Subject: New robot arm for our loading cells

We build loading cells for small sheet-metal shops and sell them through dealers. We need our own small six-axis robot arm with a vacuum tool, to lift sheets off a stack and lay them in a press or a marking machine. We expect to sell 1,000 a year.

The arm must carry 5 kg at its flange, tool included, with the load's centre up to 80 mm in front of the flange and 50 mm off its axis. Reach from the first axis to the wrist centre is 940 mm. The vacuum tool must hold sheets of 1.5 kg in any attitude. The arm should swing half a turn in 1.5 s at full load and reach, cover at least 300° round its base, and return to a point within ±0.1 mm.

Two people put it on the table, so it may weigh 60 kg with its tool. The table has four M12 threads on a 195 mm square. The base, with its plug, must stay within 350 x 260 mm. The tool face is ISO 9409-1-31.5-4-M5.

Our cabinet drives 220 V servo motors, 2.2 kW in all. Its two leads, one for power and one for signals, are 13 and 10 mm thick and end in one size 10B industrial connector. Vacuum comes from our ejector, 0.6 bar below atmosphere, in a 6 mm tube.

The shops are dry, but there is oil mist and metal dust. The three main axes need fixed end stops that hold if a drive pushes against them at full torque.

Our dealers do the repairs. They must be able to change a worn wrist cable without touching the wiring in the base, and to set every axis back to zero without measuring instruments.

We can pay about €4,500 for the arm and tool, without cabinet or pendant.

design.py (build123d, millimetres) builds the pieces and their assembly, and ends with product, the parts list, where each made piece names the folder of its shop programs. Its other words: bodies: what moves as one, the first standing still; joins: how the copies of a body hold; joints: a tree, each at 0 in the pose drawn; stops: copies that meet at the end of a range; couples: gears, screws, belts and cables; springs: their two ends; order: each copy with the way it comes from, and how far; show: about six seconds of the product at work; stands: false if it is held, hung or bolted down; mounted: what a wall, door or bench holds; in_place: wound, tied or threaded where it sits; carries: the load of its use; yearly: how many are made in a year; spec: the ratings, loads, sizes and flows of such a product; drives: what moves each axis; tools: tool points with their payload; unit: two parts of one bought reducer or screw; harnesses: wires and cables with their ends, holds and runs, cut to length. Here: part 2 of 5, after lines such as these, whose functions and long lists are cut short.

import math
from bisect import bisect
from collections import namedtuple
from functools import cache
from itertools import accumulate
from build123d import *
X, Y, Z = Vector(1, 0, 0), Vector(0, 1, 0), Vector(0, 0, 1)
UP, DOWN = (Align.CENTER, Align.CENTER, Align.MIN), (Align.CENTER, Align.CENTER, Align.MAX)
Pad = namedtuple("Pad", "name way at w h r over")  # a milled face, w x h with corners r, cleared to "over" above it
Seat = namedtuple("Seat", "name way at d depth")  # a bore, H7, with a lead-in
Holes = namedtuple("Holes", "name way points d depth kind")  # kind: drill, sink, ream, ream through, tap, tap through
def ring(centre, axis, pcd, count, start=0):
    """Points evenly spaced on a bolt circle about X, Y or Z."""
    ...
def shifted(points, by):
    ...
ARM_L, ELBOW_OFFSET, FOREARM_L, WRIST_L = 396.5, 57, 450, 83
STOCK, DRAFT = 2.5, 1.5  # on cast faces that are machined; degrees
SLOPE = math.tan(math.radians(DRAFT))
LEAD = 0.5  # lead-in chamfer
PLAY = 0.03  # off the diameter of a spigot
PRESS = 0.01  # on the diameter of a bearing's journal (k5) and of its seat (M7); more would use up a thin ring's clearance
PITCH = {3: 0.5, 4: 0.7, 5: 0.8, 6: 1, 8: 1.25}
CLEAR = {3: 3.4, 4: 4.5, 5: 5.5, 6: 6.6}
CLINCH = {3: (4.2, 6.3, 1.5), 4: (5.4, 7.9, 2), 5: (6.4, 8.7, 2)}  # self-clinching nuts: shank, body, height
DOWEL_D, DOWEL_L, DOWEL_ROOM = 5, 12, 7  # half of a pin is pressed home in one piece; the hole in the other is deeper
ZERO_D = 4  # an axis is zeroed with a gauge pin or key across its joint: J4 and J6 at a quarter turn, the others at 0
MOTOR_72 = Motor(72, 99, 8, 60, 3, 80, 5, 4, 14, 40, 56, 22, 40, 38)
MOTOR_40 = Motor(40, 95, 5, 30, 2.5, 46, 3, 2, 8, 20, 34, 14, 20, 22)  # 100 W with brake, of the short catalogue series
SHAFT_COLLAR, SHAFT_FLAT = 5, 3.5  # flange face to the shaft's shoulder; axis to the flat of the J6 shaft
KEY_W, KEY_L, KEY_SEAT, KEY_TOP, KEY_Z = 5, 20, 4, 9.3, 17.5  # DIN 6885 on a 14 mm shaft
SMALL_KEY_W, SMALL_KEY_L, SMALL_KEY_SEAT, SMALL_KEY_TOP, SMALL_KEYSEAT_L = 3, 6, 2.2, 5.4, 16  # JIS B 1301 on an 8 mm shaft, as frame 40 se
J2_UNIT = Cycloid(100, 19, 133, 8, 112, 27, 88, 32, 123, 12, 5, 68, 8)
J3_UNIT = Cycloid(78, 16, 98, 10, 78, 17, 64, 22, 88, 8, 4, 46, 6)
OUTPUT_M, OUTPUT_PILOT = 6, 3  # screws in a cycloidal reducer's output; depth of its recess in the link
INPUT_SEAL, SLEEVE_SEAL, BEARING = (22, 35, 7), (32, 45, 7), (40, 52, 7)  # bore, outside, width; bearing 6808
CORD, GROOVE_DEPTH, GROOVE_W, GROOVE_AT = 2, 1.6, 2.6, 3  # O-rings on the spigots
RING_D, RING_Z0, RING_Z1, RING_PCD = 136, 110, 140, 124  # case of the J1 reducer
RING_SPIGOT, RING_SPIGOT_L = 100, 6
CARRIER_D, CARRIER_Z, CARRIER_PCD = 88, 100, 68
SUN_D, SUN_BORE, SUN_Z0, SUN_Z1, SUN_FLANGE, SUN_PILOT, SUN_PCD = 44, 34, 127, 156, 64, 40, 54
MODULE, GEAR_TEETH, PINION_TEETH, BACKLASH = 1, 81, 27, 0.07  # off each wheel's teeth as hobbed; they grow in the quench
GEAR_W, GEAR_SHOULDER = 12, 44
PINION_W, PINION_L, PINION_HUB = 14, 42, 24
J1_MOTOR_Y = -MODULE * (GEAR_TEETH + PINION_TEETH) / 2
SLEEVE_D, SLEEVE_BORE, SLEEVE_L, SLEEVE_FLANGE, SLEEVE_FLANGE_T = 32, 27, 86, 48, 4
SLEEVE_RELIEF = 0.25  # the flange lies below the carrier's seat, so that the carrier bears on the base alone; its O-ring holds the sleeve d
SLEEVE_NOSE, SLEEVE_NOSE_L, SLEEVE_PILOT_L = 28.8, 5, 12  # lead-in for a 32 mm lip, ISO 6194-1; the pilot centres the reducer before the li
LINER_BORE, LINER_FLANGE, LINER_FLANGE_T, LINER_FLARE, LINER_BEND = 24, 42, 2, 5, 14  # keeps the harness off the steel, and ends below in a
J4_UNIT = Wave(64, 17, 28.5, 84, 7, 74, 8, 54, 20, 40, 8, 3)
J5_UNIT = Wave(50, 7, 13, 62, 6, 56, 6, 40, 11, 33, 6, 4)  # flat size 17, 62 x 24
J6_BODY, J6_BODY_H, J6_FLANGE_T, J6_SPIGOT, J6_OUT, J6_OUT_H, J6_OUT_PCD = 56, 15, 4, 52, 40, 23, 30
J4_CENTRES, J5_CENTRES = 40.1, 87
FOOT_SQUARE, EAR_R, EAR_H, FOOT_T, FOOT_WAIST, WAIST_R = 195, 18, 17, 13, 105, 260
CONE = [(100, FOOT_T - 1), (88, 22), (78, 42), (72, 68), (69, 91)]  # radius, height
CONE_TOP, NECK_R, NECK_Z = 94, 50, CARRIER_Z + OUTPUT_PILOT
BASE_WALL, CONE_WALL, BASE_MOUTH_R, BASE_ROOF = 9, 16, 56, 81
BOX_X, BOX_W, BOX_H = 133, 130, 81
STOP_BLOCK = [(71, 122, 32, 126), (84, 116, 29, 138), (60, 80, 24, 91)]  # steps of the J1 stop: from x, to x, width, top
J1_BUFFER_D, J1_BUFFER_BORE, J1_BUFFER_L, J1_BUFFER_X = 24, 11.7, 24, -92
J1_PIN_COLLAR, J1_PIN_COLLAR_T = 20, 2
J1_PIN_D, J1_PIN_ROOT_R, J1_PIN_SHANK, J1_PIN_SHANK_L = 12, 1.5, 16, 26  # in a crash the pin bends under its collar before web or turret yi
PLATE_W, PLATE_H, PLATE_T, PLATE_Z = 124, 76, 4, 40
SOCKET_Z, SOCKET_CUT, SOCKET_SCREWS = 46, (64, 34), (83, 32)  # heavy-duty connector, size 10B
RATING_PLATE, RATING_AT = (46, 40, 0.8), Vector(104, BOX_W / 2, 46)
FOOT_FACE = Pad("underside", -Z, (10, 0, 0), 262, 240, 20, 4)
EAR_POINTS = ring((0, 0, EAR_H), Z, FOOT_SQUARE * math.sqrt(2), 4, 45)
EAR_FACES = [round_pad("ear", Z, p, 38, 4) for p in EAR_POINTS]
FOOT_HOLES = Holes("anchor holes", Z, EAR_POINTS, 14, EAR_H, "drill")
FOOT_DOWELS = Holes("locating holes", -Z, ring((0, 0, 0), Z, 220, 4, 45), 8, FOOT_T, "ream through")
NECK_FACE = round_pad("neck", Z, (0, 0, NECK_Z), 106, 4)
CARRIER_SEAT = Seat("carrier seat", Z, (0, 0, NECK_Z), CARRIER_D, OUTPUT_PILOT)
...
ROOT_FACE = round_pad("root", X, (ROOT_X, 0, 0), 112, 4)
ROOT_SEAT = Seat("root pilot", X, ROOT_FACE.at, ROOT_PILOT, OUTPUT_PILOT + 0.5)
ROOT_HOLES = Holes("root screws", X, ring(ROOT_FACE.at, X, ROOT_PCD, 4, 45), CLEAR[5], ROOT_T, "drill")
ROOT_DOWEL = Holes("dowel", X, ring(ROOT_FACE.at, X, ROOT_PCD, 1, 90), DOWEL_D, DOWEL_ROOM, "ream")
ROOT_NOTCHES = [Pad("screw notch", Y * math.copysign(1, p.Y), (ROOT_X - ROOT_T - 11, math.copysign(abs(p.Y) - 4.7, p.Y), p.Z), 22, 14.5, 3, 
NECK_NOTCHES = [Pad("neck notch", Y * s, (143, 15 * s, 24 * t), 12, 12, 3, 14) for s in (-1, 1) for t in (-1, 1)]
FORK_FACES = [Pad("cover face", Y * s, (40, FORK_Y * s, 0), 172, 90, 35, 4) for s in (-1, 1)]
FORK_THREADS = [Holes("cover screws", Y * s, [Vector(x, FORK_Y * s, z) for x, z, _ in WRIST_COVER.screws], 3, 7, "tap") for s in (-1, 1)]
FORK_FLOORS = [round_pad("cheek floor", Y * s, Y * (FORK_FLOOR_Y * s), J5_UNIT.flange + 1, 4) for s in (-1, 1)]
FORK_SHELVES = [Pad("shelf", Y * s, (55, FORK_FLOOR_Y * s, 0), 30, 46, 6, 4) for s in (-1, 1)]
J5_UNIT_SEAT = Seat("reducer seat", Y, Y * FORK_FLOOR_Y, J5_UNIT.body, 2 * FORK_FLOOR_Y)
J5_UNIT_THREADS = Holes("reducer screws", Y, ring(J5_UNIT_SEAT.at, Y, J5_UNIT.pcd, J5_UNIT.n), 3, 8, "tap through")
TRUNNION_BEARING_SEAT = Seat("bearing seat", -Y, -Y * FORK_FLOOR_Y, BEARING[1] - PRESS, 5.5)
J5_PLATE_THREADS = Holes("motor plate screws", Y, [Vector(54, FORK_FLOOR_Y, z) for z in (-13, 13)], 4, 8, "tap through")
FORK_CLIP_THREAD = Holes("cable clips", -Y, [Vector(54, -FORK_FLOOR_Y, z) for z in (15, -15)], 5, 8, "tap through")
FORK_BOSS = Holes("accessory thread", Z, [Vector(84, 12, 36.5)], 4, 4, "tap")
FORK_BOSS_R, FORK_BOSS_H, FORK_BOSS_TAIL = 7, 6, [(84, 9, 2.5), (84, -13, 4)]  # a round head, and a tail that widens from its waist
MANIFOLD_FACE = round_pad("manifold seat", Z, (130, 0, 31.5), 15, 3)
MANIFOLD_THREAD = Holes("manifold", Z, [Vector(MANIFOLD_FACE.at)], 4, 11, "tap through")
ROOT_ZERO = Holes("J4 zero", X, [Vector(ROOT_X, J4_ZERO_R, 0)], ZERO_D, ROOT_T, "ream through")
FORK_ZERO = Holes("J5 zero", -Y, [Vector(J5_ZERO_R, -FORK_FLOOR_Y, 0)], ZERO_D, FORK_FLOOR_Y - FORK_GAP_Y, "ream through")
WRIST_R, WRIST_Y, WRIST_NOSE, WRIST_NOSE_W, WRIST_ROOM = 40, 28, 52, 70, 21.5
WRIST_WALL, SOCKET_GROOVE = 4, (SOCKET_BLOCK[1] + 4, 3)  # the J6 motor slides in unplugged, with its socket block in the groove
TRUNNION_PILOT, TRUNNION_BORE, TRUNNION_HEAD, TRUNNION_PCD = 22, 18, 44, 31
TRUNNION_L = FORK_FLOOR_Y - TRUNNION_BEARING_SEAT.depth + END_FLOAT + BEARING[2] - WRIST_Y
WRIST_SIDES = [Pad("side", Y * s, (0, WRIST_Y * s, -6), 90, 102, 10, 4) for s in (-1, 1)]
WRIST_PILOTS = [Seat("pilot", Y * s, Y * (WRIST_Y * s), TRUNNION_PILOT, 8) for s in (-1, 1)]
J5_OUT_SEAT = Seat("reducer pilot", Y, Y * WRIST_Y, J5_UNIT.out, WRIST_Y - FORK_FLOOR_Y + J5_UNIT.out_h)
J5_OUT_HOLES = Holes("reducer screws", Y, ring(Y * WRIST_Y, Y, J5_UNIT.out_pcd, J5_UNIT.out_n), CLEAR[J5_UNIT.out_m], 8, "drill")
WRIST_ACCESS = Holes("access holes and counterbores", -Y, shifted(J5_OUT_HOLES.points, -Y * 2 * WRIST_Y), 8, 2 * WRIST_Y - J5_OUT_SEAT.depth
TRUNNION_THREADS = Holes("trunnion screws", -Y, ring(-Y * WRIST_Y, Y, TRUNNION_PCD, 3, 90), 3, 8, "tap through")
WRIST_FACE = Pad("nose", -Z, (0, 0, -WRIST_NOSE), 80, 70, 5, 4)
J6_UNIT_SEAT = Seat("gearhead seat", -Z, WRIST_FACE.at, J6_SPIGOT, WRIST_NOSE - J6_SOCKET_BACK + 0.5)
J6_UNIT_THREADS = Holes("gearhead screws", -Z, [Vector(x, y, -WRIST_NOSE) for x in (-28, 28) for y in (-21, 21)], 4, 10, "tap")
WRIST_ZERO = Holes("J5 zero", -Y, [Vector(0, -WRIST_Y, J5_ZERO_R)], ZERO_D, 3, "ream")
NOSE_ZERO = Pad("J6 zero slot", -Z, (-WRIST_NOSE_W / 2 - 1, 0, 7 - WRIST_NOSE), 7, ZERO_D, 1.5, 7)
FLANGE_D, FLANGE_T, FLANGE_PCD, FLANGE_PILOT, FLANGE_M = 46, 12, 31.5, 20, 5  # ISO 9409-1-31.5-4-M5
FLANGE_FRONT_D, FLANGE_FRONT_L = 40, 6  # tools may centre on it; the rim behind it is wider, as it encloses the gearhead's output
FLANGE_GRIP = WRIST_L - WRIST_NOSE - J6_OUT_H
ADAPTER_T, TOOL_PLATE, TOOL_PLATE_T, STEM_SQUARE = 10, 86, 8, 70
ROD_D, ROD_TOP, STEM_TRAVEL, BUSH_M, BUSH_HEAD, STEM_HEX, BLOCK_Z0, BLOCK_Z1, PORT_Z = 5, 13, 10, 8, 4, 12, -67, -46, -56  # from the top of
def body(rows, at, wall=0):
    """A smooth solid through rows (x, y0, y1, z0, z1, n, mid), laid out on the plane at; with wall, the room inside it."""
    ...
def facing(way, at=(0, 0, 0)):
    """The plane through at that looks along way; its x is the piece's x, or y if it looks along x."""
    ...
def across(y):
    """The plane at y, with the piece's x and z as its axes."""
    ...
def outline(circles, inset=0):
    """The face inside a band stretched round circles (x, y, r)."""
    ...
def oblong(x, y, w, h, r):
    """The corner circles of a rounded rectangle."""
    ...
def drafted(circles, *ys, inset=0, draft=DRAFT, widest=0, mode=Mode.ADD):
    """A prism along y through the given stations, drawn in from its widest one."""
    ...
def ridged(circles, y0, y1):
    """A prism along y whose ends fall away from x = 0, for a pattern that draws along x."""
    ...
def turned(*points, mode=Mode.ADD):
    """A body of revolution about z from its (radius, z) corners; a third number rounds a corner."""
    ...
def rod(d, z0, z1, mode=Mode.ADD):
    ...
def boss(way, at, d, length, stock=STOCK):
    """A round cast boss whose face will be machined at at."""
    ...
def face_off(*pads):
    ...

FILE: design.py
def moat(pad, width):
    """Leaves a pad standing, by milling all round it."""
    with BuildSketch(facing(pad.way, pad.at), mode=Mode.PRIVATE) as waste:
        RectangleRounded(pad.w + 2 * width, pad.h + 2 * width, pad.r + width)
        RectangleRounded(pad.w, pad.h, pad.r, mode=Mode.SUBTRACT)
    extrude(waste.sketch, -pad.over, mode=Mode.SUBTRACT)


def bore(*seats):
    rooms = []
    for seat in seats:
        r = seat.d / 2
        with BuildPart(mode=Mode.PRIVATE) as room:
            turned((0, 0), (r + LEAD, 0), (r, -LEAD), (r, -seat.depth), (0, -seat.depth))
        rooms.append(facing(seat.way, seat.at) * room.part)
    add(rooms, mode=Mode.SUBTRACT)


def pilot_hole(holes):
    """Diameter and depth of the drill that goes before a tap or a reamer."""
    if holes.kind.startswith("ream"):
        return holes.d - 0.2, holes.depth + 1
    return holes.d - PITCH[holes.d], holes.depth + 3 * PITCH[holes.d]


def drill(*patterns):
    rooms = []
    for holes in patterns:
        r, floor = holes.d / 2, [(0, -holes.depth)]
        if holes.kind in ("tap", "ream"):
            d, depth = pilot_hole(holes)
            floor = [(d / 2, -holes.depth), (d / 2, -depth), (0, -depth - d / 2 * math.tan(math.radians(20)))]
        with BuildPart(mode=Mode.PRIVATE) as room:
            turned((0, 0), (r, 0), (r, -holes.depth), *floor)
        rooms += [facing(holes.way, p) * room.part for p in holes.points]
    add(rooms, mode=Mode.SUBTRACT)


def hexagon(flats, z0, z1, mode=Mode.ADD):
    with BuildSketch(Plane.XY.offset(z0), mode=Mode.PRIVATE) as shape:
        RegularPolygon(flats / 2, 6, major_radius=False, rotation=30)
    extrude(shape.sketch, z1 - z0, mode=mode)


def collar(bore_d, d, z0, z1, edge=LEAD):
    """A ring with its outer edges broken."""
    r = d / 2
    turned((bore_d / 2, z0), (r - edge, z0), (r, z0 + edge), (r, z1 - edge), (r - edge, z1), (bore_d / 2, z1))


def groove(d, z):
    """An O-ring's groove in a spigot."""
    turned(*[(d / 2 + r, z + h * GROOVE_W / 2) for r, h in ((-GROOVE_DEPTH, -1), (1, -1), (1, 1), (-GROOVE_DEPTH, 1))], mode=Mode.SUBTRACT)


def keyway(z0, z1, w=KEY_W, top=KEY_TOP):
    with Locations((top / 2, 0, z0)):
        Box(top, w, z1 - z0, align=UP, mode=Mode.SUBTRACT)


def small_keyseat():
    """It runs out at the end of an 8 mm shaft."""
    with BuildSketch(facing(X, (SMALL_KEY_SEAT, 0, MOTOR_40.shaft_l)), mode=Mode.PRIVATE) as slot:
        SlotOverall(2 * SMALL_KEYSEAT_L, SMALL_KEY_W, rotation=90)
    extrude(slot.sketch, SMALL_KEY_W, mode=Mode.SUBTRACT)


def flat(z0, z1):
    with Locations((SHAFT_FLAT + 1, 0, z0)):
        Box(2, 8, z1 - z0, align=UP, mode=Mode.SUBTRACT)


# ---------------------------------------------------------------- castings: the skin, the cored room, and the machining
@cache
def base_skin():
    with BuildPart() as skin:
        with BuildSketch(Plane.XY.offset(-STOCK)):  # connector box
            with Locations(((BOX_X + STOCK + 1) / 2, 0)):
                RectangleRounded(BOX_X + STOCK + 1, BOX_W, 6)
        extrude(amount=BOX_H + STOCK, taper=1)
        fillet(skin.edges().group_by(Axis.Z)[-1], 4)
        for k, (x0, x1, width, top) in enumerate(STOP_BLOCK):
            with BuildSketch(Plane.XY.offset(BOX_H)):
                with Locations(((x0 + x1) / 2, 0)):
                    RectangleRounded(x1 - x0, width, 3)
            extrude(amount=top - BOX_H, taper=DRAFT)
            if k == 0:
                fillet([e for e in skin.edges() if abs(e.center().Z - BOX_H) < 0.01 and abs(e.center().Y) < width and x0 - 1 < e.center().X < x1 + 1], 4)
        with BuildSketch(Plane.XY.offset(-STOCK)) as foot:
            RectangleRounded(FOOT_SQUARE + 2 * EAR_R, FOOT_SQUARE + 2 * EAR_R, EAR_R)
            with PolarLocations(FOOT_WAIST + WAIST_R, 4):
                Circle(WAIST_R, mode=Mode.SUBTRACT)
            fillet([v for v in foot.vertices() if 1 < min(abs(v.X), abs(v.Y)) < FOOT_SQUARE / 2 - 1], 60)
        extrude(amount=FOOT_T + STOCK, taper=2)
        for at in EAR_POINTS:
            boss(Z, at, 2 * EAR_R - 3, 8)
        with BuildSketch(Plane.XZ):  # flared column and neck
            with BuildLine():
                Spline(*CONE)
                Polyline(CONE[-1], (CONE[-1][0] - 3, CONE_TOP), (NECK_R + 2, CONE_TOP + 1), (NECK_R, NECK_Z + STOCK), (0, NECK_Z + STOCK), (0, CONE[0][1]), CONE[0])
            make_face()
        revolve(axis=Axis.Z)
        with BuildSketch(Plane.XY.offset(-STOCK)):  # pad of the rating plate
            with Locations((RATING_AT.X, RATING_AT.Y - 2)):
                Rectangle(RATING_PLATE[0] + 4, 10)
        extrude(amount=RATING_AT.Z + RATING_PLATE[1] / 2 + 1 + STOCK, taper=1)
    return skin.part


@cache
def base_room():
    with BuildPart() as room:
        with BuildSketch(Plane.XY.offset(BASE_WALL - 1)):
            with Locations(((BOX_X - BASE_WALL) / 2, 0)):
                RectangleRounded(BOX_X - BASE_WALL, BOX_W - 2 * BASE_WALL - 2, 16)
        extrude(amount=BOX_H - 2 * BASE_WALL + 1)
        fillet(room.edges().filter_by(Plane.XY), 8)
        with BuildSketch(Plane.XZ):
            with BuildLine():
                wall = Spline((68, 22), *[(r - CONE_WALL, z) for r, z in CONE[2:4]], (54, BASE_ROOF - 4))
                Polyline(wall @ 1, (50, BASE_ROOF + 0.5), (43, BASE_ROOF + 0.5), (41, BASE_ROOF - STOCK), (0, BASE_ROOF - STOCK), (0, -STOCK),
                         (BASE_MOUTH_R, -STOCK), (BASE_MOUTH_R, BASE_WALL), (63, BASE_WALL), (68, 14), wall @ 0)
            make_face()
        revolve(axis=Axis.Z)
        rod(BASE_PASSAGE.d - 2 * STOCK, 0, NECK_Z + STOCK)
        with BuildSketch(facing(X, BASE_EARTH.points[0] + X * STOCK)):  # earth boss, in the box's upper corner
            with Locations((6, 6)):
                RectangleRounded(24, 24, 6)
        extrude(amount=-17, mode=Mode.SUBTRACT)
    return room.part


def make_base():
    with BuildPart() as base:
        add(base_skin())
        add(base_room(), mode=Mode.SUBTRACT)
        face_off(FOOT_FACE, *EAR_FACES, NECK_FACE, ROOF_FACE, BOX_FACE, BOX_WINDOW, BASE_EARTH_FACE, RATING_FACE, *STOP_CRADLES)
        bore(CARRIER_SEAT, SLEEVE_SEAT, LINER_SEAT, BASE_PASSAGE)
        drill(FOOT_HOLES, FOOT_DOWELS, CARRIER_HOLES, CARRIER_DOWEL, BOX_THREADS, BASE_EARTH, RATING_THREADS, BASE_ZERO)
        drill(DRAIN_SEAT, DRAIN_WAY, DRAIN_FACE, J1_DRAIN, DRAIN_BORE)
    return base.part


@cache
def turret_skin():
    with BuildPart() as skin:
        drafted(CHEEK, CHEEK_Y0, 0, CHEEK_Y1)
        fillet(skin.edges().group_by(Axis.Y)[0] + skin.edges().group_by(Axis.Y)[-1], 2.5)
        drafted(CHEEK, CHEEK_Y0, CHEEK_Y0 + CHEEK_SINK, inset=CHEEK_BORDER, draft=35, widest=CHEEK_Y0, mode=Mode.SUBTRACT)
        drafted(oblong(SHOULDER.X, SHOULDER.Z, MOTOR_72.frame + 4, MOTOR_72.frame + 4, 8), J2_MOTOR_Y - STOCK, 0)
        for at in J2_GREASE.points:
            boss(-Y, at, 12, 8)
        drafted(GUSSET, -GUSSET_T / 2, 0, GUSSET_T / 2, draft=6)
        drafted(ARCH, CHEEK_Y0 - 1, 0, CHEEK_Y1 + 1, draft=-DRAFT, mode=Mode.SUBTRACT)
        with BuildSketch(Plane.XZ) as drum:
            Polygon((0, RING_Z1 - STOCK), (RIM_R - 2, RING_Z1 - STOCK), (RIM_R + 1, RING_Z1 + RIM_H - 1), (DRUM_R + 1, RING_Z1 + RIM_H + 1), (DRUM_R, DRUM_TOP), (0, DRUM_TOP + 2), align=None)
            fillet([v for v in drum.vertices() if v.X > 1 and v.Y > RING_Z1], 4)
        revolve(axis=Axis.Z)
        pad = oblong(0, J1_PAD_Z + (STOCK - J1_PAD_T) / 2, J1_PAD_W, J1_PAD_T + STOCK, 1.5)  # J1 motor pad on the pinion's bulge
        drafted(pad, J1_MOTOR_Y - J1_PAD_W / 2, J1_MOTOR_Y + J1_PAD_W / 2, draft=-1, widest=J1_MOTOR_Y - J1_PAD_W / 2)
        drafted(oblong(0, DRUM_TOP, J1_PAD_W - 4, 16, 3), J1_MOTOR_Y - 4, J1_MOTOR_Y + J1_PAD_W / 2, draft=1)
        with Locations((0, J1_MOTOR_Y)):
            rod(2 * BULGE_R, RING_Z1 + 2, J1_PAD_Z - 4)
        for port in J1_GREASE:
            boss(port.way, port.points[0], 12, 8)
        for holes in LIFT_THREADS:
            for at in holes.points:
                boss(holes.way, at, 2 * LIFT_R, 48, stock=0)
        drafted(LEDGE, CHEEK_Y1 - 5, J2_BUFFER_Y + J2_BUFFER[0] / 2)
        drafted(PILLAR, J2_BUFFER_Y - J2_BUFFER[0] / 2, J2_BUFFER_Y + J2_BUFFER[0] / 2)
        drafted([(SHOULDER.X + x, SHOULDER.Z + z, r) for x, z, r in J2_ZERO_LUG], 0, CHEEK_Y1)
        for at in TURRET_CLIP_AT:
            boss(Z, at, 14, 10, stock=0)
        boss(Z, TURRET_EARTH_AT, 14, 10)
        boss(Z, Z * OUTLET_Z, OUTLET_D, 10, stock=0)
    return skin.part


@cache
def turret_room():
    with BuildPart() as room:
        mouth, top = RING_SPIGOT / 2 - STOCK, SLEEVE_PASSAGE.d / 2 - STOCK
        turned((0, RING_Z1 - 6), (mouth, RING_Z1 - 6), (mouth, GEAR_ROOM_Z0), (GEAR_ROOM_R - 3, GEAR_ROOM_Z0), (GEAR_ROOM_R, GEAR_ROOM_Z0 + 3), (GEAR_ROOM_R, GEAR_ROOM_Z1 - 3),
               (GEAR_ROOM_R - 3, GEAR_ROOM_Z1), (36, GEAR_ROOM_Z1), (32, HUB_Z - STOCK), (top, HUB_Z - STOCK), (top, OUTLET_Z + 6), (0, OUTLET_Z + 6))
        with Locations((0, J1_MOTOR_Y)):
            rod(2 * PINION_ROOM_R, RING_Z1 + RING_SPIGOT_L, J1_PAD_Z + 6)
    return room.part


@cache
def shoulder_room():
    with BuildPart() as room:
        with Locations(facing(Y, SHOULDER)):
            rod(J2_UNIT.spigot - 2 * STOCK, J2_SEAL_SEAT.at.Y + STOCK, CHEEK_Y1 + 1)
            rod(J2_SHAFT_HOLE.d - 2 * STOCK, J2_MOTOR_Y - 4, CHEEK_Y1)
    return room.part


def make_turret():
    with BuildPart() as turret:
        add(turret_skin())
        add([turret_room(), shoulder_room()], mode=Mode.SUBTRACT)
        face_off(TURRET_FACE, HUB_FACE, J1_MOTOR_FACE, J2_MOTOR_FACE, J2_FLANGE_FACE, *BUFFER_FACES, *J1_GREASE_FACES, TURRET_EARTH_FACE, TURRET_ZERO_FACE)
        bore(RING_SEAT, GEAR_BEARING_SEAT, SLEEVE_SEAL_SEAT, SLEEVE_PASSAGE, J1_MOTOR_SEAT, J2_MOTOR_SEAT, J2_UNIT_SEAT, J2_SEAL_SEAT, J2_SHAFT_HOLE, J1_PIN_SEAT)
        drill(RING_THREADS, J1_MOTOR_THREADS, J2_MOTOR_THREADS, J2_UNIT_THREADS, J2_GREASE, *J1_GREASE, *LIFT_THREADS, *BUFFER_THREADS, TURRET_CLIP_THREADS, RIM_ZERO, TURRET_ZERO)
    return turret.part


ARM_LAYOUT = Plane(origin=(0, 0, 0), x_dir=Z, z_dir=-X)


def arm_beam(wall=0):
    return body([(z, y0, y1, -back, -front, n, mid) for z, y0, y1, front, back, n, mid in ARM_ROWS], ARM_LAYOUT, wall)


@cache
def arm_skin():
    with BuildPart() as skin:
        add(arm_beam())
        for seat, r in zip(HUB_SEATS, (HUB2_R, HUB3_R)):  # hubs
            with Locations(facing(Y, seat.at)):
                rod(2 * r, -STOCK, 85)
        for slant in ARM_SLANTS:
            with BuildSketch(mode=Mode.PRIVATE) as waste:
                with BuildLine():
                    ThreePointArc(*slant)
                    Polyline(slant[2], (170, slant[2][1]), (170, slant[0][1]), slant[0])
                make_face()
            loft([Pos(x, -abs(x) * SLOPE, 0) * (Plane.YZ * waste.face()) for x in (-60, 0, 60)], ruled=True, mode=Mode.SUBTRACT)
        ridged([(0, 0, HUB2_R - 2), *ARM_FAN], HUB2_Y + 1, FAN_Y)
        ridged(ARM_STOP, ARM_STOP_Y, HUB2_Y + 6)
        ridged(J2_ZERO_LUG, ARM_STOP_Y, FAN_Y)
        ridged([(0, J3_STOP_AT.Z, 7.5), (J3_STOP_AT.X + 9, J3_STOP_AT.Z, 7)], TONGUE.at.Y - STOCK, J3_STOP_AT.Y + 8)
        ridged([(J3_ZERO_AT.X + x, ARM_L + J3_ZERO_AT.Z, r) for x, r in ((0, 4.5), (16, 12))], HUB3_Y - STOCK - 0.5, HUB3_Y + J3_ZERO_T)
        for at in ARM_BOSSES:
            ridged([(x * ARM_BOSS_APART / 2, at.Z + z, 5) for x, z in ((1, 0), (0, 0.5), (-1, 0), (0, -0.5))], at.Y - 8, at.Y)
    return skin.part


@cache
def arm_scoops():
    with BuildPart() as scoops:
        for scoop, floor in zip((SCOOP2, SCOOP3), SCOOP_FACES):
            drafted(scoop, floor.at.Y + STOCK, SCOOP_Y, widest=SCOOP_Y, draft=1)
    return scoops.solids()


@cache
def arm_room():
    with BuildPart() as room:
        add(arm_beam(ARM_WALL))
        for floor in SCOOP_FACES:
            with Locations(facing(Y, floor.at)):
                rod(floor.w + 12, -HUB_FLOOR, STOCK, Mode.SUBTRACT)
        add(arm_scoops())
    return room.part


def make_lower_arm():
    with BuildPart() as arm:
        add(arm_skin())
        add(arm_room(), mode=Mode.SUBTRACT)
        face_off(*HUB_FACES, *SCOOP_FACES, ARM_POST_FACE, TONGUE_FACE, EAR_FACE)
        moat(TONGUE, TONGUE_MOAT)
        bore(*HUB_SEATS, *HUB_SEAL_SEATS)
        drill(*HUB_HOLES, *HUB_DOWELS, *HUB_GREASE, ARM_POST_THREADS, J3_STOP_THREADS, *ARM_ZEROS, *ARM_BOSS_THREADS)
    return arm.part


@cache
def elbow_skin():
    with BuildPart() as skin:
        add(body(ELBOW_ROWS, Plane.XZ))
        split(bisect_by=REAR.offset(STOCK), keep=Keep.BOTTOM)
        drafted(TEARDROP, SIDE_Y - STOCK, 0, widest=SIDE_Y, draft=-1)
        with Locations(facing(Y)):
            Cone(BARREL_R + 2, BARREL_R, BARREL_Y + STOCK, align=UP)
        for lug in ELBOW_LUGS:
            drafted(lug, 0, BARREL_Y + STOCK, inset=(J3_STOP_AT.Y - J3_STOP[2]) * -math.tan(math.radians(1)), draft=1)
        drafted([(GLAND_AT.X + x, GLAND_AT.Z + z, r) for x, z, r in ((20, 0, 8), (0, 1, 16), (-20, 0, 8), (0, -1, 16))], 40, GLAND_AT.Y + STOCK)
        for x, z, w in TOP_PADS:
            drafted(oblong(x, z - 6, 13, 12 + 2 * STOCK, 2), -w, 0, w)
        drafted(TOP_PLATEAU, -22, 0, 22)
        drafted(oblong(*SIDE_PAD), -50.5, -42, widest=-42, draft=12)
        drafted(oblong(NOSE_X + J4_ZERO_BACK + 13, 108, 26, 20, 2), -8, 0, 8, draft=4)  # zero lug of J4
    return skin.part


@cache
def elbow_room():
    with BuildPart() as room:
        add(body(ELBOW_ROWS, Plane.XZ, ELBOW_WALL))
        split(bisect_by=REAR.offset(-REAR_WALL), keep=Keep.BOTTOM)
        split(bisect_by=Plane.YZ.offset(NOSE_X + NOSE_WALL))
        drafted(TEARDROP, SIDE_Y - STOCK, J3_MOTOR_Y - STOCK, inset=CAP_LAND, draft=0)
        extrude(REAR.offset(-REAR_WALL - 2) * outline(REAR_RIM, CAP_LAND), REAR_WALL + 8, dir=REAR.z_dir)
        with Locations(facing(Y)):
            rod(2 * BARREL_R - 2, J3_MOTOR_Y - STOCK, BARREL_Y, Mode.SUBTRACT)
            rod(J3_SHAFT_HOLE.d - 2 * STOCK, 0, BARREL_Y)
            rod(J3_UNIT.spigot - 2 * STOCK, J3_SEAL_SEAT.at.Y + STOCK, BARREL_Y)
            rod(J3_FLANGE_FACE.w - 2 * STOCK, J3_SEAT_Y + STOCK, BARREL_Y + 6)
        for at in POST_POINTS:
            with Locations(facing(X, at)):
                rod(2 * POST_R, NOSE_X - POST_X, STOCK - 0.5, Mode.SUBTRACT)
        with Locations(facing(X, NOSE)):
            rod(J4_UNIT.body - 2 * STOCK, -6, NOSE_WALL + 2)
    return room.part

def make_elbow_housing():
    with BuildPart() as housing:
        add(elbow_skin())
        add(elbow_room(), mode=Mode.SUBTRACT)
        face_off(NOSE_FACE, BARREL_FACE, J3_FLANGE_FACE, GLAND_FACE, SIDE_FACE, J3_MOTOR_FACE, ELBOW_CLIP_FACE, REAR_FACE, *POST_FACES, *TOP_FACES, J3_GREASE_FACE)
        bore(J4_UNIT_SEAT, J3_UNIT_SEAT, J3_SEAL_SEAT, J3_SHAFT_HOLE, J3_MOTOR_SEAT)
        drill(J4_UNIT_THREADS, POST_RELIEF, POST_THREADS, J3_UNIT_THREADS, J3_MOTOR_THREADS, J3_GREASE, ELBOW_CLIP_THREAD, GLAND_HOLE, GLAND_THREADS, SIDE_THREADS, REAR_THREADS, GATE_RELIEF, *TOP_THREADS, *ELBOW_ZEROS)
    return housing.part


@cache
def forearm_skin():
    with BuildPart() as skin:
        with BuildSketch():
            with BuildLine():
                taper = Line(TUBE_ROOT[-1], TUBE_NECK[0])
                Spline(*TUBE_ROOT, tangents=[(-1, 0), taper % 0])
                Spline(*TUBE_NECK, tangents=[taper % 0, (-1, 0)])
                Spline(TUBE_NECK[-1], *NECK_BEAD, tangents=[(-1, 0), (-1, 0)])
                Polyline(NECK_BEAD[-1], (95, NECK_BEAD[-1][1]), (95, 0), (ROOT_X + STOCK, 0), (ROOT_X + STOCK, ROOT_R), TUBE_ROOT[0])
            make_face()
        revolve(axis=Axis.X)
        stations = [(FORK_Y + STOCK, 0), (FORK_GAP_Y - 2, 0), (FORK_GAP_Y - 6, FORK_SINK)]  # the cheeks stand proud of the middle
        loft([across(y) * outline(FORK, inset) for y, inset in [(-y, inset) for y, inset in stations] + stations[::-1]], ruled=True)
        extrude(facing(X, X * (ROOT_X + STOCK)) * outline([(J4_ZERO_R, 0, 4.5), (ROOT_R - 6, 0, 9)]), ROOT_T + STOCK - 1, dir=-X)  # zero lug of J4
        boss(Z, MANIFOLD_FACE.at, 12, 8)
        with Locations(*FORK_BOSS.points):
            Cone(FORK_BOSS_R + FORK_BOSS_H / 4, FORK_BOSS_R, FORK_BOSS_H, align=DOWN)
        loft([Plane.XY.offset(FORK_BOSS.points[0].Z - h) * outline(FORK_BOSS_TAIL, -h / 4) for h in (FORK_BOSS_H, 0)])
    return skin.part


@cache
def fork_gap():
    with BuildPart() as gap:
        with BuildSketch(Plane.XY):
            RectangleRounded(2 * CROTCH_X, 2 * FORK_GAP_Y, 3)
        extrude(amount=FORK[0][2] + 4, both=True)
        with BuildSketch(Plane.XZ):  # the crotch is rounded above and below
            with Locations((CROTCH_X + CROTCH_R, FORK[1][2] + 1.5 - CROTCH_R)):
                Rectangle(CROTCH_R + 5, CROTCH_R + 5, align=(Align.MAX, Align.MIN))
                Circle(CROTCH_R, mode=Mode.SUBTRACT)
            mirror(about=Plane.XZ)
        extrude(amount=FORK_GAP_Y, both=True)
    return gap.part


@cache
def forearm_room():
    with BuildPart() as room:
        for s, shelf in zip((-1, 1), FORK_SHELVES):  # a pocket in each cheek, with the covers' bosses and raised seats
            with BuildSketch(across(s * (FORK_FLOOR_Y - 1.5))):
                add(outline(FORK, FORK_WALL))
                with Locations(*[spot[:2] for spot in WRIST_COVER.screws]):
                    Circle(CAP_EDGE, mode=Mode.SUBTRACT)
            extrude(amount=18, dir=Y * s)
            with BuildSketch(across(s * (FORK_FLOOR_Y - 1.5))):
                Circle(J5_UNIT.flange / 2 - 0.5)
                with Locations((shelf.at[0], 0)):
                    RectangleRounded(shelf.w - 4, shelf.h - 4, shelf.r)
            extrude(amount=STOCK + 1, dir=Y * s, mode=Mode.SUBTRACT)
        with BuildSketch(Plane.XZ):  # bay of the J5 motor
            with Locations((J5_CENTRES, 0)):
                Circle(FORK[1][2] - FORK_SINK - FORK_WALL - 1)
            Rectangle(2 * (CROTCH_X + FORK_WALL), 80, mode=Mode.SUBTRACT)
        extrude(amount=FORK_Y, both=True)
        with Locations(facing(Y)):
            rod(J5_UNIT.body - 2 * STOCK, -FORK_Y, FORK_Y)
        with BuildSketch():
            Polygon(*TUBE_ROOM, (TUBE_ROOM[-1][0], 0), (TUBE_ROOM[0][0], 0), align=None)
        revolve(axis=Axis.X)
    return room.part


def make_forearm():
    with BuildPart() as forearm:
        add(forearm_skin())
        add([fork_gap(), forearm_room()], mode=Mode.SUBTRACT)
        face_off(ROOT_FACE, MANIFOLD_FACE, *ROOT_NOTCHES, *NECK_NOTCHES, *FORK_FACES, *FORK_FLOORS, *FORK_SHELVES)
        bore(ROOT_SEAT, J5_UNIT_SEAT, TRUNNION_BEARING_SEAT)
        drill(ROOT_HOLES, ROOT_DOWEL, *FORK_THREADS, J5_UNIT_THREADS, J5_PLATE_THREADS, FORK_CLIP_THREAD, FORK_BOSS, MANIFOLD_THREAD, ROOT_ZERO, FORK_ZERO)
    return forearm.part


@cache
def wrist_skin():
    with BuildPart() as skin:
        with BuildSketch(Plane.XZ) as side:
            Circle(WRIST_R)
            with Locations((0, -(WRIST_NOSE + STOCK) / 2)):
                Rectangle(WRIST_NOSE_W + 1, WRIST_NOSE + STOCK)
            fillet([v for v in side.vertices() if -WRIST_NOSE < v.Y < -1], 20)
        extrude(amount=WRIST_Y + STOCK - 0.5, both=True, taper=DRAFT)
    return skin.part


@cache
def wrist_room():
    with BuildPart() as room:
        with BuildSketch(Plane.XZ):
            Circle(WRIST_R - WRIST_WALL)
            with Locations((0, -WRIST_NOSE / 2 - 3)):
                Rectangle(2 * WRIST_ROOM, WRIST_NOSE + 6)
        extrude(amount=WRIST_ROOM, both=True)
        fillet(room.edges().filter_by(GeomType.CIRCLE), 3)
        with BuildSketch():
            with Locations((0, -WRIST_ROOM)):
                RectangleRounded(SOCKET_GROOVE[0], 2 * SOCKET_GROOVE[1], 2)
        extrude(amount=-WRIST_NOSE - 6)
    return room.part


def make_wrist_body():
    with BuildPart() as wrist:
        add(wrist_skin())
        add(wrist_room(), mode=Mode.SUBTRACT)
        face_off(*WRIST_SIDES, WRIST_FACE, NOSE_ZERO)
        bore(*WRIST_PILOTS, J5_OUT_SEAT, J6_UNIT_SEAT)
        drill(J5_OUT_HOLES, WRIST_ACCESS, TRUNNION_THREADS, J6_UNIT_THREADS, WRIST_ZERO)
    return wrist.part


# ---------------------------------------------------------------- moulded caps: the rim lies on z = 0
def cap_form(cap, wall=0):
    """The outside of a cap with a notch for each screw or, with wall, the room inside it."""
    with BuildPart() as form:
        last = len(cap.levels) - 1
        steps = [(0, 1.1)] + [(0.6, 1)] * (last - 1) + [(1, 0.45 if last > 1 else 0.9)]  # how far each level drops and draws in, in walls
        loft([Pos(0, 0, h - wall * drop) * Rot(0, tilt, 0) * outline(rim, wall * draw) for (h, tilt, rim), (drop, draw) in zip(cap.levels, steps)], ruled=True)
        planes = [Plane(Pos(0, 0, h - wall * drop) * Rot(0, tilt, 0)) for (h, tilt, _), (drop, _) in zip(cap.levels[1:], steps[1:])]
        fillet([e for e in form.edges() if any(all(abs(p.to_local_coords(e @ t).Z) < 0.01 for t in (0, 1)) for p in planes)], cap.blend - wall)
        for side in (Y, -Y) if cap.cove else ():
            extrude(Plane((0, 0, 0), side, side.cross(Z)) * outline(cap.cove, -wall), REAR_FACE.w, both=True, mode=Mode.SUBTRACT)
        for x, y, angle in cap.screws:
            notch = [(0, 0, NOTCH_W / 2 + wall), (10, 0, NOTCH_W / 2 + wall + cap.flare)]
            loft([Pos(x, y, z) * Rot(0, 0, angle) * outline(notch, -z * SLOPE) for z in (-1 if wall else CAP_FLOOR, 60)], mode=Mode.SUBTRACT)
    return form.part


def cap_holes(cap):
    return Holes("screw holes", Z, [Vector(x, y, CAP_FLOOR) for x, y, _ in cap.screws], CLEAR[3], CAP_FLOOR, "drill")


def moulded_cap(cap):
    with BuildPart() as shell:
        add(cap_form(cap))
        add(cap_form(cap, cap.wall), mode=Mode.SUBTRACT)
        drill(cap_holes(cap))
    return shell.part


def make_side_cap():
    return moulded_cap(SIDE_CAP)


def make_rear_cap():
    return moulded_cap(REAR_CAP)


def make_wrist_cover():
    return moulded_cap(WRIST_COVER)


# ---------------------------------------------------------------- turned, milled and cut pieces
def gear_outline(teeth):
    """Involute teeth of 20 degrees, one centred on +x."""
    pitch, base = MODULE * teeth / 2, MODULE * teeth / 2 * math.cos(math.radians(20))
    tip, root = pitch + MODULE, pitch - 1.25 * MODULE
    unrolled = lambda r: math.tan(a := math.acos(min(base / r, 1))) - a
    half = lambda r: (math.pi * MODULE / 2 - BACKLASH) / (2 * pitch) + unrolled(pitch) - unrolled(r)
    spot = lambda r, a: (r * math.cos(a), r * math.sin(a))
    edges, step, middle = [], 2 * math.pi / teeth, pitch - 0.1 * MODULE
    for k in range(teeth):
        a = k * step
        edges += [Edge.make_three_point_arc(*(spot(r, a - half(r)) for r in (root, middle, tip))), Edge.make_line(spot(tip, a - half(tip)), spot(tip, a + half(tip))),
                  Edge.make_three_point_arc(*(spot(r, a + half(r)) for r in (tip, middle, root))), Edge.make_line(spot(root, a + half(root)), spot(root, a + step - half(root)))]
    return Face(Wire(edges))


GEAR_SINKS = Holes("counterbores", Z, ring((0, 0, GEAR_W), Z, SUN_PCD, 4), 7.5, 4.5, "sink")
GEAR_HOLES = Holes("sun screws", Z, GEAR_SINKS.points, CLEAR[4], GEAR_W, "drill")
GEAR_TOP = GEAR_W + 1 + BEARING[2]
GEAR_HUB = [(BEARING[0] / 2 + PRESS / 2 - LEAD, GEAR_TOP), (BEARING[0] / 2 + PRESS / 2, GEAR_TOP - LEAD), (BEARING[0] / 2 + PRESS / 2, GEAR_W + 1), (GEAR_SHOULDER / 2, GEAR_W + 1), (GEAR_SHOULDER / 2, GEAR_W)]
GEAR_SEAT = Seat("sun pilot", -Z, (0, 0, 0), SUN_PILOT, OUTPUT_PILOT + 0.5)


def make_centre_gear():
    with BuildPart() as gear:
        extrude(gear_outline(GEAR_TEETH), GEAR_W, dir=Z)
        turned((0, GEAR_TOP), *GEAR_HUB, (0, GEAR_W))
        Hole(SUN_BORE / 2)
        bore(GEAR_SEAT)
        drill(GEAR_HOLES, GEAR_SINKS)
    return gear.part


def make_pinion():
    with BuildPart() as pinion:
        rod(PINION_HUB, 0, PINION_L - PINION_W)
        extrude(Plane.XY.offset(PINION_L - PINION_W) * gear_outline(PINION_TEETH), PINION_W, dir=Z)
        bore(Seat("bore", -Z, (0, 0, 0), MOTOR_72.shaft_d, PINION_L))
        keyway(0, PINION_L)
    return pinion.part


SLEEVE_PILOT_R = (SUN_BORE - 2 * PLAY) / 2
SLEEVE_TRACK = [(SLEEVE_NOSE / 2, SLEEVE_L), (SLEEVE_D / 2, SLEEVE_L - SLEEVE_NOSE_L), (SLEEVE_D / 2, SLEEVE_PILOT_L + 3)]
SLEEVE_FOOT = [(SLEEVE_PILOT_R, SLEEVE_PILOT_L), (SLEEVE_PILOT_R, -SLEEVE_RELIEF, LEAD), (SLEEVE_FLANGE / 2 - GROOVE_W, -SLEEVE_RELIEF),  # the step takes an O-ring
               (SLEEVE_FLANGE / 2 - GROOVE_W, -GROOVE_DEPTH, LEAD), (SLEEVE_FLANGE / 2 - 0.1, -GROOVE_DEPTH), (SLEEVE_FLANGE / 2 - 0.1, -SLEEVE_FLANGE_T)]


def make_base_sleeve():
    r = SLEEVE_BORE / 2
    with BuildPart() as sleeve:
        turned(*SLEEVE_TRACK, *SLEEVE_FOOT, (r + 1, -SLEEVE_FLANGE_T), (r, 1 - SLEEVE_FLANGE_T), (r, SLEEVE_L))
    return sleeve.part


LINER_TOP, LINER_END, LINER_SEAT_Z = SLEEVE_L + 0.5, BASE_ROOF - CARRIER_Z - 1, -SLEEVE_FLANGE_T - LINER_FLANGE_T  # origin as the sleeve's
LINER_TUBE = [(SLEEVE_BORE / 2 - 0.1, LINER_TOP), (SLEEVE_BORE / 2 - 0.1, -SLEEVE_FLANGE_T), (LINER_FLANGE / 2 - 0.2, -SLEEVE_FLANGE_T)]
LINER_BELL = [(BASE_PASSAGE.d / 2 - 0.2, LINER_END), (BASE_PASSAGE.d / 2 - 0.2, LINER_SEAT_Z), (LINER_FLANGE / 2 - 0.2, LINER_SEAT_Z)]
LINER_MOUTH = [(LINER_BORE / 2 + LINER_FLARE, LINER_END), (LINER_BORE / 2, LINER_END + LINER_FLARE, LINER_BEND)]


def make_sleeve_liner():
    r = LINER_BORE / 2
    with BuildPart() as liner:
        turned(*LINER_TUBE, *LINER_BELL[::-1], *LINER_MOUTH, (r, LINER_TOP - 3 * LEAD), (r + LEAD, LINER_TOP))
    return liner.part


COLLAR_T = BAND_L - J4_UNIT.out_h  # origin on the reducer's output face
COLLAR_RIM = J4_UNIT.flange_t + 0.6 - J4_UNIT.out_h
COLLAR_TOP = COLLAR_T + OUTPUT_PILOT
COLLAR_OUTSIDE = [((ROOT_PILOT - PLAY) / 2 - LEAD, COLLAR_TOP), ((ROOT_PILOT - PLAY) / 2, COLLAR_TOP - LEAD), ((ROOT_PILOT - PLAY) / 2, COLLAR_T), (COLLAR_D / 2, COLLAR_T), (COLLAR_D / 2, COLLAR_RIM)]
COLLAR_INSIDE = [(COLLAR_SKIRT / 2, COLLAR_RIM), (COLLAR_SKIRT / 2, -COLLAR_RECESS), (J4_UNIT.out / 2 + LEAD, -COLLAR_RECESS), (J4_UNIT.out / 2, LEAD - COLLAR_RECESS), (J4_UNIT.out / 2, 0)]
COLLAR_SINKS = Holes("counterbores", Z, ring((0, 0, COLLAR_TOP), Z, J4_UNIT.out_pcd, J4_UNIT.out_n, 22.5), 6, 4, "sink")
COLLAR_HOLES = Holes("reducer screws", Z, COLLAR_SINKS.points, CLEAR[3], COLLAR_TOP, "drill")
COLLAR_THREADS = Holes("forearm screws", Z, ring((0, 0, COLLAR_T), Z, ROOT_PCD, 4, 45), 5, COLLAR_T + COLLAR_RECESS, "tap through")
TUBE_THREADS = Holes("sleeve screws", Z, ring((0, 0, COLLAR_TOP), Z, TUBE_PCD, 2), 3, 7.5, "tap")
COLLAR_DOWEL = Holes("dowel", Z, ring((0, 0, COLLAR_T), Z, ROOT_PCD, 1, -90), DOWEL_D, DOWEL_L / 2, "ream")


def make_collar():
    with BuildPart() as band:
        turned((0, COLLAR_TOP), *COLLAR_OUTSIDE, *COLLAR_INSIDE, (0, 0))
        bore(Seat("sleeve seat", Z, (0, 0, COLLAR_TOP), TUBE_D, COLLAR_TOP))
        drill(COLLAR_HOLES, COLLAR_SINKS, COLLAR_THREADS, TUBE_THREADS, COLLAR_DOWEL)
    return band.part


TUBE_OUTSIDE = [(TUBE_D / 2 - 0.1, TUBE_L), (TUBE_D / 2 - 0.1, 0), (TUBE_FLANGE / 2, 0), (TUBE_FLANGE / 2, -2)]
TUBE_HOLES = Holes("flange screws", -Z, ring(-Z * 2, Z, TUBE_PCD, 2), CLEAR[3], 2, "drill")


def make_forearm_sleeve():
    r = TUBE_BORE / 2
    with BuildPart() as sleeve:
        turned(*TUBE_OUTSIDE, (r + 1, -2), (r, -1), (r, TUBE_L - 1), (r + 1, TUBE_L))
        drill(TUBE_HOLES)
    return sleeve.part


TRUNNION_TOP = TRUNNION_L + 2  # origin on the wrist body's side
TRUNNION_OUTSIDE = [((TRUNNION_PILOT - PLAY) / 2 - LEAD, -OUTPUT_PILOT), ((TRUNNION_PILOT - PLAY) / 2, LEAD - OUTPUT_PILOT), ((TRUNNION_PILOT - PLAY) / 2, 0), ((BEARING[0] + PRESS) / 2 - LEAD, 0),
                    ((BEARING[0] + PRESS) / 2, LEAD), ((BEARING[0] + PRESS) / 2, TRUNNION_L), (TRUNNION_HEAD / 2, TRUNNION_L), (TRUNNION_HEAD / 2, TRUNNION_TOP)]
TRUNNION_SINKS = Holes("counterbores", Z, ring((0, 0, TRUNNION_TOP), Z, TRUNNION_PCD, 3, 90), 6, 2.5, "sink")
TRUNNION_HOLES = Holes("screws", Z, TRUNNION_SINKS.points, CLEAR[3], TRUNNION_TOP, "drill")
TRUNNION_CLIP_THREAD = Holes("cable clip", Z, ring((0, 0, TRUNNION_TOP), Z, TRUNNION_PCD, 1, -90), 3, 6, "tap")


def make_trunnion():
    r = TRUNNION_BORE / 2
    with BuildPart() as trunnion:
        turned(*TRUNNION_OUTSIDE, (r + 2, TRUNNION_TOP), (r, TRUNNION_TOP - 2), (r, 1 - OUTPUT_PILOT), (r + 1, -OUTPUT_PILOT))
        drill(TRUNNION_HOLES, TRUNNION_SINKS, TRUNNION_CLIP_THREAD)
    return trunnion.part


FLANGE_THREADS = Holes("tool screws", Z, ring((0, 0, 0), Z, FLANGE_PCD, 4, 45), FLANGE_M, FLANGE_GRIP, "tap through")  # origin on the tool face
FLANGE_DOWEL = Holes("dowel", Z, ring((0, 0, 0), Z, FLANGE_PCD, 1), DOWEL_D, FLANGE_GRIP, "ream through")
OUTPUT_DOWEL = Holes("gearhead dowel", Z, ring((0, 0, 0), Z, FLANGE_PCD, 1, 22.5), 3, FLANGE_GRIP, "ream through")
OUTPUT_DOWEL_L, OUTPUT_DOWEL_PROUD, OUTPUT_DOWEL_ROOM = 10, 3, 4  # the pin is pressed into the flange, and stands out less than the gearhead's hole is deep
FLANGE_ZERO = Pad("J6 zero slot", Y, (0, FLANGE_D / 2 - 1.5, 3 - FLANGE_T), ZERO_D, 12, 1.5, 2)
FLANGE_SINKS = Holes("counterbores", Z, ring((0, 0, 0), Z, J6_OUT_PCD, 4)[1:], 7.5, 4.5, "sink")  # midway between the pilot and the outside
FLANGE_HOLES = Holes("gearhead screws", Z, FLANGE_SINKS.points, CLEAR[4], FLANGE_GRIP, "drill")
FLANGE_SEATS = [Seat("tool pilot", Z, (0, 0, 0), FLANGE_PILOT, FLANGE_GRIP), Seat("output pilot", -Z, (0, 0, -FLANGE_T), J6_OUT, FLANGE_T - FLANGE_GRIP)]


def make_tool_flange():
    with BuildPart() as flange:
        collar(0, FLANGE_D, -FLANGE_T, -FLANGE_FRONT_L)
        collar(0, FLANGE_FRONT_D, -FLANGE_FRONT_L - 1, 0)
        bore(*FLANGE_SEATS)
        face_off(FLANGE_ZERO)
        drill(FLANGE_THREADS, FLANGE_DOWEL, OUTPUT_DOWEL, FLANGE_HOLES, FLANGE_SINKS)
    return flange.part


ADAPTER_HOLES = Holes("tool screws", -Z, FLANGE_THREADS.points, CLEAR[FLANGE_M], ADAPTER_T, "drill")
ADAPTER_DOWEL = Holes("dowel", -Z, FLANGE_DOWEL.points, DOWEL_D, ADAPTER_T, "ream through")
ADAPTER_SPIGOT, TOOL_DOWEL_L = 4, 20  # the dowel keys flange, adapter and plate together


def make_tool_adapter():
    with BuildPart() as adapter:
        collar(0, FLANGE_D, 0, ADAPTER_T)
        collar(0, FLANGE_PILOT - PLAY, -ADAPTER_SPIGOT, ADAPTER_T + ADAPTER_SPIGOT)
        drill(ADAPTER_HOLES, ADAPTER_DOWEL)
    return adapter.part


STEM_THREADS = Holes("guide bushes", Z, ring((0, 0, TOOL_PLATE_T), Z, STEM_SQUARE * math.sqrt(2), 4, 45), BUSH_M, TOOL_PLATE_T, "tap through")
TOOL_HOLES = Holes("tool screws", Z, shifted(FLANGE_THREADS.points, Z * TOOL_PLATE_T), CLEAR[FLANGE_M], TOOL_PLATE_T, "drill")
TOOL_PILOT = Holes("pilot", Z, [Z * TOOL_PLATE_T], FLANGE_PILOT, TOOL_PLATE_T, "ream through")
TOOL_DOWEL_PLAY = 0.2  # the spigot centres the plate, and the dowel only sets its angle
TOOL_DOWEL = Holes("dowel", Z, shifted(FLANGE_DOWEL.points, Z * TOOL_PLATE_T), DOWEL_D + TOOL_DOWEL_PLAY, TOOL_PLATE_T, "drill")
TOOL_CLIP_THREAD = Holes("hose clip", Y, [Vector(-11, TOOL_PLATE / 2, TOOL_PLATE_T / 2)], 3, 7.5, "tap")


def tool_plate_blank():
    with BuildSketch() as blank:
        RectangleRounded(TOOL_PLATE, TOOL_PLATE, (TOOL_PLATE - STEM_SQUARE) / 2)
    return blank.sketch


def make_tool_plate():
    with BuildPart() as plate:
        extrude(tool_plate_blank(), TOOL_PLATE_T)
        drill(STEM_THREADS, TOOL_HOLES, TOOL_PILOT, TOOL_DOWEL, TOOL_CLIP_THREAD)
    return plate.part


SOCKET_THREADS = Holes("connector", Z, [Vector(u * SOCKET_SCREWS[0] / 2, SOCKET_Z + SOCKET_SCREWS[1] / 2, PLATE_T) for u in (-1, 1)], 4, PLATE_T, "tap through")
TRAY_HOLES = Holes("connector and tray", Z, shifted(SOCKET_THREADS.points, -Y * SOCKET_SCREWS[1]), CLEAR[4], PLATE_T, "drill")  # the lower screws go on into the tray


def connector_plate_blank():
    with BuildSketch() as blank:
        with Locations((0, PLATE_Z)):
            RectangleRounded(PLATE_W, PLATE_H, 4)
        with Locations((0, SOCKET_Z)):
            RectangleRounded(*SOCKET_CUT, 2, mode=Mode.SUBTRACT)
        with Locations(*[(p.Y, p.Z) for p in BOX_THREADS.points], *[(p.X, p.Y) for p in TRAY_HOLES.points]):
            Circle(CLEAR[4] / 2, mode=Mode.SUBTRACT)
    return blank.sketch


def make_connector_plate():
    with BuildPart() as plate:
        extrude(connector_plate_blank(), PLATE_T)
        drill(SOCKET_THREADS)
    return plate.part


BOARD_HOLES = Holes("board", Z, [Vector(BOARD_X + u * BOARD_SCREWS[0] / 2, v * BOARD_SCREWS[1] / 2, TRAY_Z + TRAY_T) for u in (-1, 1) for v in (-1, 1)], CLINCH[3][0], TRAY_T, "drill")
TRAY_POST_HOLES = Holes("clip post and earth", Z, [BASE_CLIP_AT, EARTH_AT], CLINCH[5][0], TRAY_T, "drill")
TAB_HOLES = Holes("tabs", X, [Vector(BOX_X, p.X, p.Y) for p in TRAY_HOLES.points], CLINCH[4][0], TRAY_T, "drill")


def tray_plan(tab_end):
    """The shelf with its two tabs, seen from above."""
    half = [*TRAY_PLAN, (tab_end, TRAY_W / 2), (tab_end, TRAY_W / 2 - TRAY_TAB), (BOX_X - 4 * TRAY_T, TRAY_W / 2 - TRAY_TAB)]
    with BuildSketch() as plan:
        Polygon(*[(x, -y) for x, y in half], *half[::-1], align=None)
        fillet([v for v in plan.vertices() if v.X < tab_end - 1], 2)
    return plan.sketch


def make_tray():
    with BuildPart() as tray:
        with BuildSketch(Plane.XZ) as fold:
            Polygon((0, TRAY_Z), (BOX_X, TRAY_Z), (BOX_X, TRAY_TOP), (BOX_X - TRAY_T, TRAY_TOP), (BOX_X - TRAY_T, TRAY_Z + TRAY_T), (0, TRAY_Z + TRAY_T), align=None)
            fillet(fold.vertices().sort_by_distance((BOX_X, TRAY_Z))[0], 2 * TRAY_T)
            fillet(fold.vertices().sort_by_distance((BOX_X - TRAY_T, TRAY_Z + TRAY_T))[0], TRAY_T)
        extrude(amount=TRAY_W, both=True)
        extrude(tray_plan(BOX_X + 1), TRAY_TOP, mode=Mode.INTERSECT)
        drill(BOARD_HOLES, TRAY_POST_HOLES, TAB_HOLES)
    return tray.part


def make_battery_board():
    with BuildPart() as board:
        Box(*BOARD, align=UP)
        with GridLocations(*BOARD_SCREWS, 2, 2):
            Hole(1.6)
        with Locations(*[(CELL_X + s * CELL_PEG[0], s * CELL_PEG[1]) for s in (-1, 1)]):
            Hole(1.3)
    return board.part


def make_rating_plate():
    with BuildPart() as plate:
        with BuildSketch():
            RectangleRounded(*RATING_PLATE[:2], 2)
            with Locations(*[(p.X - RATING_AT.X, p.Z - RATING_AT.Z) for p in RATING_THREADS.points]):
                Circle(CLEAR[3] / 2, mode=Mode.SUBTRACT)
        extrude(amount=RATING_PLATE[2])
    return plate.part


J4_MOTOR_THREADS, J5_MOTOR_THREADS = (Holes("motor screws", Z, ring(Z * t, Z, MOTOR_40.pcd, MOTOR_40.screws, 45), MOTOR_40.m, t, "tap through") for t in (J4_PLATE_T, J5_PLATE_T))
J4_SLOTS = [(ELBOW_OFFSET + J4_CENTRES - p.Z, p.Y) for p in POST_POINTS]  # +x points to the driven pulley
J5_SLOTS = [(J5_CENTRES - p.X, p.Z) for p in J5_PLATE_THREADS.points]
J4_PLATE = [(-17, 17, 4), (-17, -17, 4), (J4_SLOTS[0][0], -25, 7.5), (J4_SLOTS[0][0], 25, 7.5)]
J5_PLATE = [(-14, 14, 7), (-14, -14, 7), (36, -16, 5), (36, 16, 5)]


def motor_plate_blank(circles, slots, m):
    with BuildSketch() as blank:
        add(outline(circles))
        Circle(MOTOR_40.pilot / 2 + 0.1, mode=Mode.SUBTRACT)
        with Locations(*slots):
            SlotCenterToCenter(SLOT_TRAVEL, CLEAR[m], mode=Mode.SUBTRACT)
    return blank.sketch


def make_j4_motor_plate():
    with BuildPart() as plate:
        extrude(motor_plate_blank(J4_PLATE, J4_SLOTS, POST_THREADS.d), J4_PLATE_T)
        drill(J4_MOTOR_THREADS)
    return plate.part


def make_j5_motor_plate():
    with BuildPart() as plate:
        extrude(motor_plate_blank(J5_PLATE, J5_SLOTS, J5_PLATE_THREADS.d), J5_PLATE_T)
        drill(J5_MOTOR_THREADS)
    return plate.part

J2_BUFFER_HOLES, J3_STOP_HOLES = (Holes("spacers", -Z, ring((0, 0, 0), Z, apart, 2), SPACER_D, h, "drill") for h, apart in ((J2_BUFFER[2], BUFFER_APART), (J3_STOP[2], J3_STOP_APART)))
J2_BUFFER_SINKS = Holes("counterbores", Z, shifted(J2_BUFFER_HOLES.points, Z * J2_BUFFER[2]), 8, J2_BUFFER[2] - SPACER_L, "sink")  # the screws' heads lie below the stroke
J3_STOP_POCKET = TONGUE._replace(name="pocket for the tongue", way=-Z, at=Z * TONGUE_H)


def buffer(size, holes):
    with BuildPart() as block:
        Box(*size, align=UP)
        fillet(block.edges().filter_by(Axis.Z), BUFFER_R)
        drill(*holes)
    return block.part


STOP_PIN_END = J1_PIN_COLLAR_T + J1_BUFFER_L  # origin on the turret's underside
STOP_PIN_SHANK = [(J1_PIN_SHANK / 2 - LEAD, -J1_PIN_SHANK_L), (J1_PIN_SHANK / 2, 3 * LEAD - J1_PIN_SHANK_L), (J1_PIN_SHANK / 2, 0), (J1_PIN_COLLAR / 2, 0)]
STOP_PIN_NECK = [(J1_PIN_D / 2 - LEAD, STOP_PIN_END), (J1_PIN_D / 2, STOP_PIN_END - LEAD), (J1_PIN_D / 2, J1_PIN_COLLAR_T, J1_PIN_ROOT_R), (J1_PIN_COLLAR / 2, J1_PIN_COLLAR_T)]
STOP_PIN_THREAD = Holes("buffer screw", Z, [Z * STOP_PIN_END], 6, 10, "tap")


def make_stop_pin():
    with BuildPart() as pin:
        turned((0, -J1_PIN_SHANK_L), *STOP_PIN_SHANK, *STOP_PIN_NECK[::-1], (0, STOP_PIN_END))
        drill(STOP_PIN_THREAD)
    return pin.part


def make_j1_buffer():
    r = J1_BUFFER_BORE / 2
    with BuildPart() as roll:
        turned((r + J1_PIN_ROOT_R, 0), (J1_BUFFER_D / 2, 0), (J1_BUFFER_D / 2, J1_BUFFER_L), (r, J1_BUFFER_L), (r, J1_PIN_ROOT_R))
    return roll.part


def make_j2_buffer():
    return buffer(J2_BUFFER, [J2_BUFFER_HOLES, J2_BUFFER_SINKS])


def make_j3_stop():
    with BuildPart() as cap:
        add(buffer(J3_STOP, [J3_STOP_HOLES]))
        face_off(J3_STOP_POCKET)
    return cap.part
